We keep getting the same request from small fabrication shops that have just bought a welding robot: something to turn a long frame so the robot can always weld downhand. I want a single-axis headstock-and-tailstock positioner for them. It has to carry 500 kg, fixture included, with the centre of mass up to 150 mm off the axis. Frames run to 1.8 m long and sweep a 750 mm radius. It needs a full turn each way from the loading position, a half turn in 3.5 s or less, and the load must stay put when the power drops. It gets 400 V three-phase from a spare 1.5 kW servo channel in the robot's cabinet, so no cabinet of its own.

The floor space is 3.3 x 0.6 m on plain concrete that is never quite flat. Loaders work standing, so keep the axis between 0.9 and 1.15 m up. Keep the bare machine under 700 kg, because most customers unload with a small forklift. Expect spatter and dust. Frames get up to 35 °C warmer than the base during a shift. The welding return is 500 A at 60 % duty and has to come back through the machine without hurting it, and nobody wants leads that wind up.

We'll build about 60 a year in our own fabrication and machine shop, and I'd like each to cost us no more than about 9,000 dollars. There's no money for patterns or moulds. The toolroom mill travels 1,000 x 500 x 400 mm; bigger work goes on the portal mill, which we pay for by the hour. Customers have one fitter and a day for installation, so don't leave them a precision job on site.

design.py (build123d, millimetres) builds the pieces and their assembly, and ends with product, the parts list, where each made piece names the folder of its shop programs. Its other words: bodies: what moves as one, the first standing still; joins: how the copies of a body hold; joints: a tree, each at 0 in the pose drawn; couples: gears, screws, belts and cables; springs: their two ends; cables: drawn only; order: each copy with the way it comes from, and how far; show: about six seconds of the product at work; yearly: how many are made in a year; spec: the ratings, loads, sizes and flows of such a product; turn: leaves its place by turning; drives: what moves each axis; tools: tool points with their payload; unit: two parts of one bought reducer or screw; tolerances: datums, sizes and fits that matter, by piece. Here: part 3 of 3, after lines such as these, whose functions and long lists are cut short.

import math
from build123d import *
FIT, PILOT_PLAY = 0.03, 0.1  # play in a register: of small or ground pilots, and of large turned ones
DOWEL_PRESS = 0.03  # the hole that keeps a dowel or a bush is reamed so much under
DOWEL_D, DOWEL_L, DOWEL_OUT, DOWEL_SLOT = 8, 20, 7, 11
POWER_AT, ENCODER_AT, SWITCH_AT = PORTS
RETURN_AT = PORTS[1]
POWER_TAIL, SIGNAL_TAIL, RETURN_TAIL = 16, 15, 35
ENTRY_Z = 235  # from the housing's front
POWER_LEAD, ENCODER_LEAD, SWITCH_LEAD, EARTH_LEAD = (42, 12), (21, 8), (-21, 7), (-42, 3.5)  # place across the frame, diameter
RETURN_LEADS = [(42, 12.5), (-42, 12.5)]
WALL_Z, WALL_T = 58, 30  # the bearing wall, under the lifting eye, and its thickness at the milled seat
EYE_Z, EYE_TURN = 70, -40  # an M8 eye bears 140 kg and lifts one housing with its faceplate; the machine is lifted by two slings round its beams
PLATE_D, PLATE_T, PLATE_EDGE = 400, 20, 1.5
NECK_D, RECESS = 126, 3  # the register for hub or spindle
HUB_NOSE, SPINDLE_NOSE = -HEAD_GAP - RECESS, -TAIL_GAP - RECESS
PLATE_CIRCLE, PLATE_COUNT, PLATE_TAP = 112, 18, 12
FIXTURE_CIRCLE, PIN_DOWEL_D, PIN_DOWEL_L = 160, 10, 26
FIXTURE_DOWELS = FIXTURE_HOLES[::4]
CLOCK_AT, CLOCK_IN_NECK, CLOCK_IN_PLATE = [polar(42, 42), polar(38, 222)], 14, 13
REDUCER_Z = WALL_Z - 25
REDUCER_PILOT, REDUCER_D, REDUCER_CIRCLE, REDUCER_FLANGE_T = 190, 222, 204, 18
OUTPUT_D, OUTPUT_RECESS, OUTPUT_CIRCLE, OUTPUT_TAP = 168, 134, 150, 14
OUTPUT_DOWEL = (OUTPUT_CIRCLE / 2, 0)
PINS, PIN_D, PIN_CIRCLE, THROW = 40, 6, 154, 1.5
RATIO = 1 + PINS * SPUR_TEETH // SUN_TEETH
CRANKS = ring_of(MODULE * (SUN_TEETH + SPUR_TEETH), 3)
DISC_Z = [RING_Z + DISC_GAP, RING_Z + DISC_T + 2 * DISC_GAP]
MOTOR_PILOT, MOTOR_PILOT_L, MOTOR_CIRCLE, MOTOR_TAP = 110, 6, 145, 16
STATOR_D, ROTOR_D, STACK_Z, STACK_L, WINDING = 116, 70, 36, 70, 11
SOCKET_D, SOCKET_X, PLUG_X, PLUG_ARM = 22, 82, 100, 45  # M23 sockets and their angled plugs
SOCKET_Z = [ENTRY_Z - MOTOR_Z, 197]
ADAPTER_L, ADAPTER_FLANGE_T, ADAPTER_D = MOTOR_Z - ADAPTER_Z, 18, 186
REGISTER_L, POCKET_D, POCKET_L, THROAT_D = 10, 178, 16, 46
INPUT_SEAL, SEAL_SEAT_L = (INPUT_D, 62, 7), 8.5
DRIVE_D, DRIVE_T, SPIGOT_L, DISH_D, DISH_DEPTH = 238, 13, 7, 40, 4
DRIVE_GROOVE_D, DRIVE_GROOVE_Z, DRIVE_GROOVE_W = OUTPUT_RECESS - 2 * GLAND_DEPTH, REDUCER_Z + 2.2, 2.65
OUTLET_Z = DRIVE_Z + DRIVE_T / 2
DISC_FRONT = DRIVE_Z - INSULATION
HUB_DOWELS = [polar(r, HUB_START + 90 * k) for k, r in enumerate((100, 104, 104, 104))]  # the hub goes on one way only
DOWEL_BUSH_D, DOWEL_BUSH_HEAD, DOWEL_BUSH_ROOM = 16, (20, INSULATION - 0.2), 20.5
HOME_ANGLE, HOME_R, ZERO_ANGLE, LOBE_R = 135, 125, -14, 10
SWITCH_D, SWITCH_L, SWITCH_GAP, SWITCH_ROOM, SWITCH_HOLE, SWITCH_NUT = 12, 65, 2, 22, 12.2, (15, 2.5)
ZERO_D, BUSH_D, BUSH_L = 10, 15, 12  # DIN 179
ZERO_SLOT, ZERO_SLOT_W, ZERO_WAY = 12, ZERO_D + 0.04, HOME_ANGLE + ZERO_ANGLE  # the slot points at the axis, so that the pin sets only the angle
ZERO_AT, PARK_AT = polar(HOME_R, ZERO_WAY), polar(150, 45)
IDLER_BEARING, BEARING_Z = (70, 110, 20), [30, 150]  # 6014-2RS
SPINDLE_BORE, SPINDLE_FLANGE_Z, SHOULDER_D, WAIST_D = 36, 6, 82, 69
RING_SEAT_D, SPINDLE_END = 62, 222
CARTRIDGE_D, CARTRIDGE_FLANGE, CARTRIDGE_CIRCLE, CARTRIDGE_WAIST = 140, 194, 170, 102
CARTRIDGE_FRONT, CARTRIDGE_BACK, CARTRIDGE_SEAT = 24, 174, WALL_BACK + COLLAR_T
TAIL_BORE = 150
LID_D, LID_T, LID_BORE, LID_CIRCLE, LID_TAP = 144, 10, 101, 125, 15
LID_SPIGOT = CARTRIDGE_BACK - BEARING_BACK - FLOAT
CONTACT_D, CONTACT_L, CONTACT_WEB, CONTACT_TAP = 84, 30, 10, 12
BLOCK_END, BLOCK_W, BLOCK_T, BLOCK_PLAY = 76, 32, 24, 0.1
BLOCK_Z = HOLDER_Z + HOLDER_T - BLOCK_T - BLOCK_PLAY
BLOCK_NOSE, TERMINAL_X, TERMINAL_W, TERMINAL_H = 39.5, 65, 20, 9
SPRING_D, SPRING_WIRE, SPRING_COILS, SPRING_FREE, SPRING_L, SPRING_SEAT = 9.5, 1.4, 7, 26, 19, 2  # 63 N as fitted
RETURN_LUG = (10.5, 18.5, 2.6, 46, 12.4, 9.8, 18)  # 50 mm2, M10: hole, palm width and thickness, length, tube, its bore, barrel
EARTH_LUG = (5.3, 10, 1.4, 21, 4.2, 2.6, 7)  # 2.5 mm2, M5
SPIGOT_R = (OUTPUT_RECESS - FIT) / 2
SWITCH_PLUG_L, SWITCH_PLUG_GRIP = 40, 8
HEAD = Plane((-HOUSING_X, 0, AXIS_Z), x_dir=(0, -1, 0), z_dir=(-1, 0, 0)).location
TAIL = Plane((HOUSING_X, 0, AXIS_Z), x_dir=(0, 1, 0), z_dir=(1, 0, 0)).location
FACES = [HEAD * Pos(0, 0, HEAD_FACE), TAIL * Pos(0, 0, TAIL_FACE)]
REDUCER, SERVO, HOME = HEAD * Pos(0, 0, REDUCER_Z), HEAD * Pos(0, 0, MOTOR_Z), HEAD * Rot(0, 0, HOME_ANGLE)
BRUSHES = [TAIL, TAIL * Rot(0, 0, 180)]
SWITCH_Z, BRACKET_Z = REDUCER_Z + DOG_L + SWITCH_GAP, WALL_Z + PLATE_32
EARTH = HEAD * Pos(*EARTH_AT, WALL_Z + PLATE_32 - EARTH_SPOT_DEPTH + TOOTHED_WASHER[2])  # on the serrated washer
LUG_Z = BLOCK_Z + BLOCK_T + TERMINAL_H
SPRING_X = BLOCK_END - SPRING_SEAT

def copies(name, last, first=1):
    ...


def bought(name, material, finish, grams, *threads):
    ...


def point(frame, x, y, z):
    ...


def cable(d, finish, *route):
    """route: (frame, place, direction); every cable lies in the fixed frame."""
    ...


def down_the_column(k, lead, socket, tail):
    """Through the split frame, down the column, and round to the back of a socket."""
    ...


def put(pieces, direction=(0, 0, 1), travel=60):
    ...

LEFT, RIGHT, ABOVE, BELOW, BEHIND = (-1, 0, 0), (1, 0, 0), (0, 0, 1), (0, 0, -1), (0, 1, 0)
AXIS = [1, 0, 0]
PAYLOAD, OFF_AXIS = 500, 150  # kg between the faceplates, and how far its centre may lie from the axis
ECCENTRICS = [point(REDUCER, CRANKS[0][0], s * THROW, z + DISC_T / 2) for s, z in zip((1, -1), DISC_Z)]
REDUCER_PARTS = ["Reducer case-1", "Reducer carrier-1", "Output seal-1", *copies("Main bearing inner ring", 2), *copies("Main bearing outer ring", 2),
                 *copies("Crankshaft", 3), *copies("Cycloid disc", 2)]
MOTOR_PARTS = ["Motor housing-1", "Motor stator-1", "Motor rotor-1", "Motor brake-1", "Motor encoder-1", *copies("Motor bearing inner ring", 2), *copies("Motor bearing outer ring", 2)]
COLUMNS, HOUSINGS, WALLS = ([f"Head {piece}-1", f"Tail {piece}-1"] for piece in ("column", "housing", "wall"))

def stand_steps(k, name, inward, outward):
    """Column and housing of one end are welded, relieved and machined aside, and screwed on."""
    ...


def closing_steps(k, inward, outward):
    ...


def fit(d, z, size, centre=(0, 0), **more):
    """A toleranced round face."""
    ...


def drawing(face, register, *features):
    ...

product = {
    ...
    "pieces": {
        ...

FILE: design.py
        "Dog screw": {"bought": "ISO4762 M4x25"},
        "Bracket screw": {"bought": "ISO4762 M4x10"},
        "Earth screw": {"bought": "ISO4762 M5x12", "finish": "zinc steel"},
        "Panel screw": {"bought": "ISO4762 M5x12", "finish": "zinc steel"},
        "Entry screw": {"bought": "ISO4762 M5x25"},
        "Deck screw": {"bought": "ISO7380 M5x10", "finish": "zinc steel"},
        "Cover corner screw": {"bought": "ISO7380 M5x10", "finish": "zinc steel"},
        "Cover middle screw": {"bought": "ISO7380 M4x10", "finish": "blackened steel"},
        "Pressure screw": {"bought": "ISO4017 M12x20"},
        "Pressure nut": {"bought": "ISO4035 M12"},
        "Bracket washer": {"bought": "ISO7089 M4"},
        "Holder washer": {"bought": "ISO7089 M6"},
        "Sleeve washer": bought("heavy washer DIN 7349 8.4 x 21 x 4", "steel", "zinc steel", 9.1),
        "Spring washer": bought("conical spring washer DIN 6796 8.4 x 18 x 2", "spring steel", "blackened steel", 3.1),  # drawn flat
        "Earth washer": bought("serrated lock washer DIN 6798 A 5.3", "spring steel", "zinc steel", 0.3),  # its teeth aren't drawn
        "Earth plain washer": {"bought": "ISO7089 M5"},
        "Lug washer": {"bought": "ISO7089 M10"},
    },
    "bodies": {
        "frame": ["Side beam-1"],
        "driven plate": ["Faceplate-1", "Output hub-1", "Hub insulator-1", "Drive flange-1", "Output O-ring-1", "Reducer carrier-1", "Carrier dowel-1", "V-ring-1",
                         "Switch dog-1", "Dog screw-1", "Outlet plug-1", "Outlet sealing ring-1", *copies("Faceplate dowel", 2), *copies("Faceplate screw", PLATE_COUNT),
                         *copies("Main bearing inner ring", 2), *copies("Drive flange screw", 12), *copies("Hub screw", 12), *copies("Hub dowel", 4), *copies("Dowel bush", 4),
                         *copies("Insulating sleeve", 12), *copies("Sleeve washer", 12), *copies("Spring washer", 12)],
        "rotor": ["Motor rotor-1", "Motor key-1", "Input pinion-1", "Pinion sealing ring-1", "Pinion screw-1", *copies("Motor bearing inner ring", 2)],
        **{f"crank {k}": [f"Crankshaft-{k}"] for k in (1, 2, 3)},
        **{f"disc {k}": [f"Cycloid disc-{k}"] for k in (1, 2)},
        "idler plate": ["Faceplate-2", *copies("Faceplate dowel", 4, 3), "V-ring-2", "Idler spindle-1", "Bearing spacer-1", "Tab washer-1", "Lock nut-1", "Contact ring-1",
                        *copies("Contact ring screw", 4), *copies("Faceplate screw", 2 * PLATE_COUNT, PLATE_COUNT + 1), *copies("Idler bearing inner ring", 2)],
    },

    "joins": [
        # base, columns and housings: MAG fillet welds; an end plate is welded to its seat from underneath
        *[[piece, beam, "weld"] for beam in copies("Side beam", 2)
          for piece in [*copies("Cross rib", 5), *copies("Foot bar", 3), *copies("End plate", 2), *copies("Column seat", 2)]],
        *[[f"End plate-{k}", piece, "weld"] for k in (1, 2) for piece in (f"Column seat-{k}", f"Foot bar-{2 * k - 1}")],
        *[[COLUMNS[k - 1], piece, "weld"] for k in (1, 2) for piece in (f"Column flange-{k}", f"Top plate-{k}")],
        *[[piece, HOUSINGS[k - 1], "weld"] for k in (1, 2) for piece in (WALLS[k - 1], f"Cover frame-{2 * k - 1}", f"Cover frame-{2 * k}")],
        # on site the pads are anchored, and the levelled foot bars shimmed and welded to them: an emergency stop lifts one row of feet with 3.3 kN
        *[[f"Levelling screw-{k}", f"Floor pad-{k}", "rests"] for k in range(1, 7)],
        *[[f"Column dowel-{k}", f"Column seat-{(k + 1) // 2}", "press"] for k in range(1, 5)],
        *[[f"Housing dowel-{k}", f"Top plate-{(k + 1) // 2}", "press"] for k in range(1, 5)],
        *[[rivet, "Head column-1", "press"] for rivet in copies("Plate rivet", 4)],
        *[[f"Faceplate dowel-{k}", "Output hub-1" if k < 3 else "Idler spindle-1", "press"] for k in range(1, 5)],
        *[[f"Dowel bush-{k}", "Drive flange-1", "press"] for k in range(1, 5)],
        *[[f"Hub dowel-{k}", piece, "press"] for k in range(1, 5) for piece in ("Output hub-1", f"Dowel bush-{k}")],
        ["Carrier dowel-1", "Reducer carrier-1", "press"],
        *[[f"Idler bearing inner ring-{k}", "Idler spindle-1", "press"] for k in (1, 2)],  # on journals up to 0.015 over, and clamped by the lock nut
        ["Zero bush-1", "Head wall-1", "press"], ["Input seal-1", "Motor adapter-1", "press"],
        ["Case O-ring-1", "Reducer case-1", "press"], ["Output O-ring-1", "Drive flange-1", "press"],  # they are stretched into their grooves
        ["V-ring-1", "Output hub-1", "press"], ["V-ring-2", "Idler spindle-1", "press"],
        ["Power plug-1", "Motor housing-1", "press"], ["Encoder plug-1", "Motor housing-1", "press"],  # they latch on their sockets
    ],
    "joints": [
        {"name": "turn", "type": "hinge", "on": "frame", "moves": "driven plate", "at": point(REDUCER, 0, 0, DISC_Z[1]), "axis": AXIS, "range": [-360, 360]},
        {"name": "motor", "type": "hinge", "on": "frame", "moves": "rotor", "at": point(SERVO, 0, 0, STACK_Z + STACK_L / 2), "axis": AXIS},
        *[{"name": f"crank {k}", "type": "hinge", "on": "driven plate", "moves": f"crank {k}", "at": point(REDUCER, *place, DISC_Z[1]), "axis": AXIS} for k, place in enumerate(CRANKS, 1)],
        *[{"name": f"disc {k}", "type": "hinge", "on": "crank 1", "moves": f"disc {k}", "at": place, "axis": AXIS} for k, place in enumerate(ECCENTRICS, 1)],
        # the user's turning frame takes the idler round with the driven plate; the idler's float along the axis is left out
        {"name": "idler", "type": "hinge", "on": "frame", "moves": "idler plate", "at": point(TAIL, 0, 0, CARTRIDGE_SEAT), "axis": AXIS},
    ],
    "couples": [
        {"follows": "motor", "drive": "turn", "ratio": RATIO, "between": ["Input pinion-1", "Reducer carrier-1"], "unit": True},
        *[{"follows": f"crank {k}", "drive": "turn", "ratio": -PINS, "between": [f"Crankshaft-{k}", "Reducer carrier-1"], "unit": True} for k in (1, 2, 3)],
        *[{"follows": f"disc {k}", "drive": "turn", "ratio": PINS, "between": [f"Cycloid disc-{k}", "Reducer carrier-1"], "unit": True} for k in (1, 2)],
    ],
    # 7.2 N m x 153 x 0.8 = 880 N m; the reducer's ratings are the limit, and the amplifier holds the motor's peak to 16 N m.
    # 2000 rpm / 153 = 78 degrees a second. The payload asks 736 N m, about 1000 while it speeds up; the brake holds at least 918 N m.
    "drives": [{"joint": "turn", "by": ["Motor stator-1", "Motor rotor-1"], "rated": 784, "peak": 1960, "speed": 78, "brake": True}],
    # the payload hangs between both faceplates, and only its torque goes wholly to this one
    "tools": [{"on": "Faceplate-1", "at": point(FACES[0], OFF_AXIS, 0, 0), "payload_kg": PAYLOAD}],
    "springs": [{"copy": f"Brush spring-{k}", "from": ["frame", point(brush, SPRING_X, 0, BLOCK_Z + BLOCK_T / 2)], "to": ["frame", point(brush, SPRING_X + SPRING_L, 0, BLOCK_Z + BLOCK_T / 2)]}
                for k, brush in enumerate(BRUSHES, 1)],
    # Servo amplifier, supplies, their breakers and the stop circuit are in the robot's cabinet; its stop buttons cut the amplifier and drop the brake.
    #   motor    400 V three-phase from the amplifier, 4.5 A, 10 A peak   power socket - 4G1.5 + 2 pairs, hybrid cable - power plug
    #   brake    24 V 0.9 A from the amplifier's brake output             one pair in the same cable
    #   thermal  protector in the winding, to the amplifier's trip input  the other pair
    #   encoder  5 V 0.2 A, serial data and back-up battery               encoder socket - 4 shielded pairs - encoder plug
    #   switch   24 V 20 mA, to the controller's home input               switch socket - 4 x 0.5 - switch plug
    #   earth    from the power socket's earth pin                        2.5 mm2 - earth lug on the head wall
    #   return   500 A to the welding source, insulated from the frame    return socket - 2 x 50 mm2 - blocks - ring - spindle - faceplate
    # The return cables end in lugs on their socket's stud, which aren't drawn
    "cables": [
        cable(POWER_LEAD[1], "#e8740c rubber", (SERVO, (PLUG_X, -PLUG_ARM, SOCKET_Z[0]), (0, -1, 0)), *down_the_column(0, POWER_LEAD, POWER_AT, POWER_TAIL)),
        cable(ENCODER_LEAD[1], "#2e8b45 rubber", (SERVO, (PLUG_X, -PLUG_ARM, SOCKET_Z[1]), (0, -1, 0)), (HEAD, (55, -92, ENTRY_Z + 60), (-0.6, 0, -0.8)),
              *down_the_column(0, ENCODER_LEAD, ENCODER_AT, SIGNAL_TAIL)),
        cable(SWITCH_LEAD[1], "black rubber", (HOME, (HOME_R, 0, SWITCH_Z + SWITCH_L + SWITCH_PLUG_L), (0, 0, 1)), (HEAD, (-PLUG_X, 0, ENTRY_Z - 10), (0, -1, 0)),
              (HEAD, (-60, -88, ENTRY_Z), (1, -0.4, 0)), *down_the_column(0, SWITCH_LEAD, SWITCH_AT, SIGNAL_TAIL)),
        cable(EARTH_LEAD[1], "#9bbf2a rubber", (EARTH, (EARTH_LUG[3] - EARTH_LUG[1] / 2, 0, EARTH_LUG[4] / 2), (1, 0, 0)), (EARTH, (28, -12, 14), (0, -0.3, 1)),
              (HEAD, (-55, -112, ENTRY_Z - 25), (0.4, 0, 1)), *down_the_column(0, EARTH_LEAD, (POWER_AT[0] - 9, POWER_AT[1]), POWER_TAIL)),
        *[cable(lead[1], "black rubber", (TAIL, (s * TERMINAL_X, RETURN_LUG[1] / 2 - RETURN_LUG[3], LUG_Z + RETURN_LUG[4] / 2), (0, -1, 0)),
                *down_the_column(1, lead, (RETURN_AT[0] + s * 7, RETURN_AT[1]), RETURN_TAIL)) for s, lead in zip((1, -1), RETURN_LEADS)],
    ],
    # Thread lock goes on every screw that turns with hub, motor or spindle, and on those that bear on laminate.
    "order": [
        put(copies("Floor pad", 6)),
        {"group": "base", "steps": [
            put(copies("Side beam", 2)),
            put(copies("Cross rib", 5), travel=120),
            put(copies("Foot bar", 3), BELOW),
            put("End plate-1", LEFT), put("End plate-2", RIGHT),
            put(copies("Column seat", 2)),
            put(copies("Levelling screw", 6)),
        ]},
        put("@base"),
        put("Deck-1"), put(copies("Deck screw", 10)),
        *stand_steps(1, "head", RIGHT, LEFT),
        *stand_steps(2, "tail", LEFT, RIGHT),
        put("Rating plate-1", LEFT), put(copies("Plate rivet", 4), LEFT),

        put("Zero bush-1", RIGHT, 100),
        {"group": "reducer", "steps": [put(REDUCER_PARTS), put("Case O-ring-1", LEFT), put("Carrier dowel-1", RIGHT)]},
        put("@reducer", LEFT, 400),
        {"group": "adapter", "steps": [put("Motor adapter-1"), put("Input seal-1", RIGHT), put(copies("Sealing ring", 2), LEFT), put(copies("Grease plug", 2), LEFT)]},
        put("@adapter", LEFT, 320),
        put(copies("Reducer screw", 16), LEFT, 330),
        # the motor goes in and out from the rear, with its pinion on
        {"group": "motor", "steps": [put(MOTOR_PARTS), put("Motor key-1", ABOVE, 80), put("Motor O-ring-1", RIGHT, 80),
                                     put("Input pinion-1", RIGHT, 80), put("Pinion sealing ring-1", RIGHT), put("Pinion screw-1", RIGHT, 80)]},
        put("@motor", LEFT, 360),
        put(copies("Motor screw", 4), LEFT, 280),
        *[{"put": [plug], "path": [[0, -14, 0], [0, 0, -30], [0, 10, 0], [-200, 0, 0]]} for plug in ("Power plug-1", "Encoder plug-1")],
        put("Earth washer-1", LEFT, 300), put("Earth lug-1", LEFT, 300), put("Earth plain washer-1", LEFT, 300), put("Earth screw-1", LEFT, 300),
        put("Zero pin-1", LEFT, 400),
        {"group": "switch", "steps": [put("Home switch-1"), put("Switch nut-1", RIGHT), put("Switch bracket-1", LEFT), put("Switch nut-2", LEFT)]},
        put("@switch", LEFT, 360),
        put(copies("Bracket washer", 2), LEFT, 300), put(copies("Bracket screw", 2), LEFT, 300),
        put("Switch plug-1", LEFT, 320),
        # on the bench the hub is clocked true to the flange's spigot, screwed tight, reamed through with the bushes, dowelled, and tested for insulation
        {"group": "output", "steps": [
            put("Drive flange-1"), put(copies("Dowel bush", 4), RIGHT), put("Hub insulator-1", RIGHT),
            {"group": "hub", "steps": [put("Output hub-1"), put(copies("Faceplate dowel", 2), RIGHT)]}, put("@hub", RIGHT),
            put(copies("Insulating sleeve", 12), LEFT), put(copies("Sleeve washer", 12), LEFT), put(copies("Spring washer", 12), LEFT), put(copies("Hub screw", 12), LEFT),
            put(copies("Hub dowel", 4), RIGHT),
            put("Switch dog-1", LEFT), put("Dog screw-1", LEFT), put("Output O-ring-1", LEFT),
            put("Outlet sealing ring-1", BEHIND), put("Outlet plug-1", BEHIND),
        ]},
        put("@output", RIGHT, 80), put(copies("Drive flange screw", 12), RIGHT, 80),
        put("Blanking plug-1", BEHIND),
        *closing_steps(1, RIGHT, LEFT),

        {"group": "idler", "steps": [
            put("Idler spindle-1"), put(copies("Faceplate dowel", 4, 3), LEFT),
            put(["Idler bearing inner ring-1", "Idler bearing outer ring-1"], RIGHT, 220),
            put("Bearing spacer-1", RIGHT, 200),
            put("Bearing cartridge-1", RIGHT, 220),
            put(["Idler bearing inner ring-2", "Idler bearing outer ring-2"], RIGHT, 100),
            put("Tab washer-1", RIGHT, 80), put("Lock nut-1", RIGHT, 80),
            put("Bearing cap-1", RIGHT, 80), put(copies("Bearing cap screw", 4), RIGHT, 80),
            put("Contact ring-1", RIGHT), put(copies("Contact ring screw", 4), RIGHT),
        ]},
        put("Cartridge insulator-1", RIGHT, 350),
        put("@idler", RIGHT, 430),
        put(copies("Insulating sleeve", 20, 13), RIGHT, 320), put(copies("Sleeve washer", 20, 13), RIGHT, 320), put(copies("Spring washer", 20, 13), RIGHT, 320),
        put(copies("Cartridge screw", 8), RIGHT, 330),
        {"group": "brush gear", "steps": [
            put("Brush holder-1"), put(copies("Contact block", 2), RIGHT), put("Brush keeper-1", RIGHT),
            put("Brush spring-1", BEHIND), put("Brush spring-2", (0, -1, 0)),
            {"group": "far screw", "steps": [put("Pressure screw-1"), put("Pressure nut-1", (0, -1, 0))]}, put("@far screw", BEHIND),
            {"group": "near screw", "steps": [put("Pressure screw-2"), put("Pressure nut-2", BEHIND)]}, put("@near screw", (0, -1, 0)),
        ]},
        put("@brush gear", RIGHT, 220),  # it goes over the ring with slack springs and the blocks pushed back; the screws are set and locked in place
        put(copies("Holder washer", 4), RIGHT, 180), put(copies("Holder screw", 4), RIGHT, 220),
        put(copies("Return lug", 2), RIGHT, 180), put(copies("Lug washer", 2), RIGHT, 180), put(copies("Lug screw", 2), RIGHT, 180),
        *closing_steps(2, LEFT, RIGHT),
        # each faceplate is clocked from the other, and the columns are shimmed and shifted until the axes lie within 0.1; then flange and seat are reamed together from above
        put(copies("Column dowel", 4)),
    ],
    "show": [
        {"move": {"turn": 90, "idler": 90}, "seconds": 1.5},
        {"move": {"turn": -270, "idler": -270}, "seconds": 5},
        {"move": {"turn": 0, "idler": 0}, "seconds": 3.7},
    ],
    "spec": {"size": [2930, 500, 1213], "grams": 570000, "volts": 400, "watts": 1500,
             "loads": [{"on": f"Faceplate-{k}", "newtons": PAYLOAD * 9.81 / 2, "way": list(BELOW), "at": point(face, 0, 0, 0)} for k, face in enumerate(FACES, 1)]},
    "tolerances": {
        "Idler spindle": drawing([SHOULDER_D / 2 - 2, 0, BEARING_Z[0]], [IDLER_BEARING[0] / 2, 0, BEARING_Z[0] + 10],
                                 *[fit(IDLER_BEARING[0], z + 10, [0, 0.015], ra=0.8) for z in BEARING_Z],
                                 fit(NECK_D - PILOT_PLAY, SPINDLE_NOSE + 2, "h7", position=0.03), fit(RING_SEAT_D - FIT, SPINDLE_END - 10, "h7"),
                                 *[fit(PIN_DOWEL_D - DOWEL_PRESS, SPINDLE_NOSE + 5, "H7", place, position=0.03) for place in CLOCK_AT]),
        "Bearing cartridge": drawing([CARTRIDGE_CIRCLE / 2, 0, CARTRIDGE_SEAT], [CARTRIDGE_D / 2, 0, EYE_Z],
                                     *[fit(IDLER_BEARING[1], z + 10, "H7", position=0.03, ra=0.8) for z in BEARING_Z], fit(CARTRIDGE_D - PILOT_PLAY, EYE_Z, "h7")),
        "Cartridge insulator": drawing([CARTRIDGE_CIRCLE / 2, 0, WALL_T], [(TAIL_BORE - PILOT_PLAY) / 2, 0, WALL_T / 2],
                                       fit(TAIL_BORE - PILOT_PLAY, WALL_T / 2, "h9"), fit(CARTRIDGE_D, WALL_T / 2, "H9")),
        "Bearing cap": drawing([LID_D / 2 - 2, 0, 0], [(IDLER_BEARING[1] - PILOT_PLAY) / 2, 0, -LID_SPIGOT / 2], fit(IDLER_BEARING[1] - PILOT_PLAY, -LID_SPIGOT / 2, "h9")),
        "Contact ring": drawing([RING_SEAT_D / 2 - 3, 0, 0], [RING_SEAT_D / 2, 0, -CONTACT_L / 2], fit(RING_SEAT_D, -CONTACT_L / 2, "H8")),
        "Motor adapter": drawing([REDUCER_CIRCLE / 2, 0, 0], [REDUCER_PILOT / 2, 0, REGISTER_L / 2],
                                 fit(REDUCER_PILOT, REGISTER_L / 2, "H7"), fit(MOTOR_PILOT, ADAPTER_L - MOTOR_PILOT_L + 2, "H7", position=0.05),
                                 fit(INPUT_SEAL[1], POCKET_L + SEAL_SEAT_L / 2, "H8", position=0.05, ra=1.6)),
        "Drive flange": drawing([OUTPUT_D / 2 - 2, 0, REDUCER_Z], [SPIGOT_R, 0, REDUCER_Z + 1],
                                fit(2 * SPIGOT_R, REDUCER_Z + 1, "h7"), fit(DRIVE_GROOVE_D, DRIVE_GROOVE_Z + 1, "h9", ra=1.6),
                                *[{"at": point(Rot(0, 0, ZERO_WAY), HOME_R, s * ZERO_SLOT_W / 2, OUTLET_Z), "place": 0.025} for s in (-1, 1)],
                                *[fit(DOWEL_BUSH_D, OUTLET_Z, "H7", place) for place in HUB_DOWELS],
                                {"at": [OUTPUT_DOWEL[0], (DOWEL_D + FIT) / 2, OUTLET_Z], "place": 0.02}),
        "Dowel bush": drawing([DOWEL_BUSH_D / 2 + 1, 0, 0], [(DOWEL_BUSH_D + FIT) / 2, 0, DRIVE_T / 2], fit(DOWEL_BUSH_D + FIT, DRIVE_T / 2, [0, 0.04])),
        "Output hub": drawing([NECK_D / 4, 0, DISC_FRONT], [(NECK_D - PILOT_PLAY) / 2, 0, HUB_NOSE + 2], fit(NECK_D - PILOT_PLAY, HUB_NOSE + 2, "h7"),
                              *[fit(PIN_DOWEL_D - DOWEL_PRESS, HUB_NOSE + 5, "H7", place, position=0.03) for place in CLOCK_AT]),
        "Faceplate": drawing([0, 0, PLATE_T - RECESS], [NECK_D / 2, 0, PLATE_T - RECESS / 2], fit(NECK_D, PLATE_T - RECESS / 2, "H8"), {"at": [PLATE_D / 4, 0, 0], "place": 0.1},
                             *[fit(PIN_DOWEL_D + FIT, PLATE_T - RECESS - 5, "H7", place, position=0.03) for place in CLOCK_AT],
                             *[fit(PIN_DOWEL_D, PLATE_T / 2, "H7", place, position=0.03) for place in FIXTURE_DOWELS]),
        "Head wall": drawing([REDUCER_CIRCLE / 2, 0, WALL_T], [REDUCER_PILOT / 2, 0, WALL_T / 2], fit(REDUCER_PILOT, WALL_T / 2, "H7"),
                             fit(BUSH_D - DOWEL_PRESS, BUSH_L / 2, "H7", ZERO_AT, position=0.03)),
        "Tail wall": drawing([CARTRIDGE_CIRCLE / 2, 0, WALL_T], [TAIL_BORE / 2, 0, WALL_T / 2], fit(TAIL_BORE, WALL_T / 2, "H8")),
        "together": [["Column seat", "Column flange"], ["Output hub", "Dowel bush"]],
    },
}
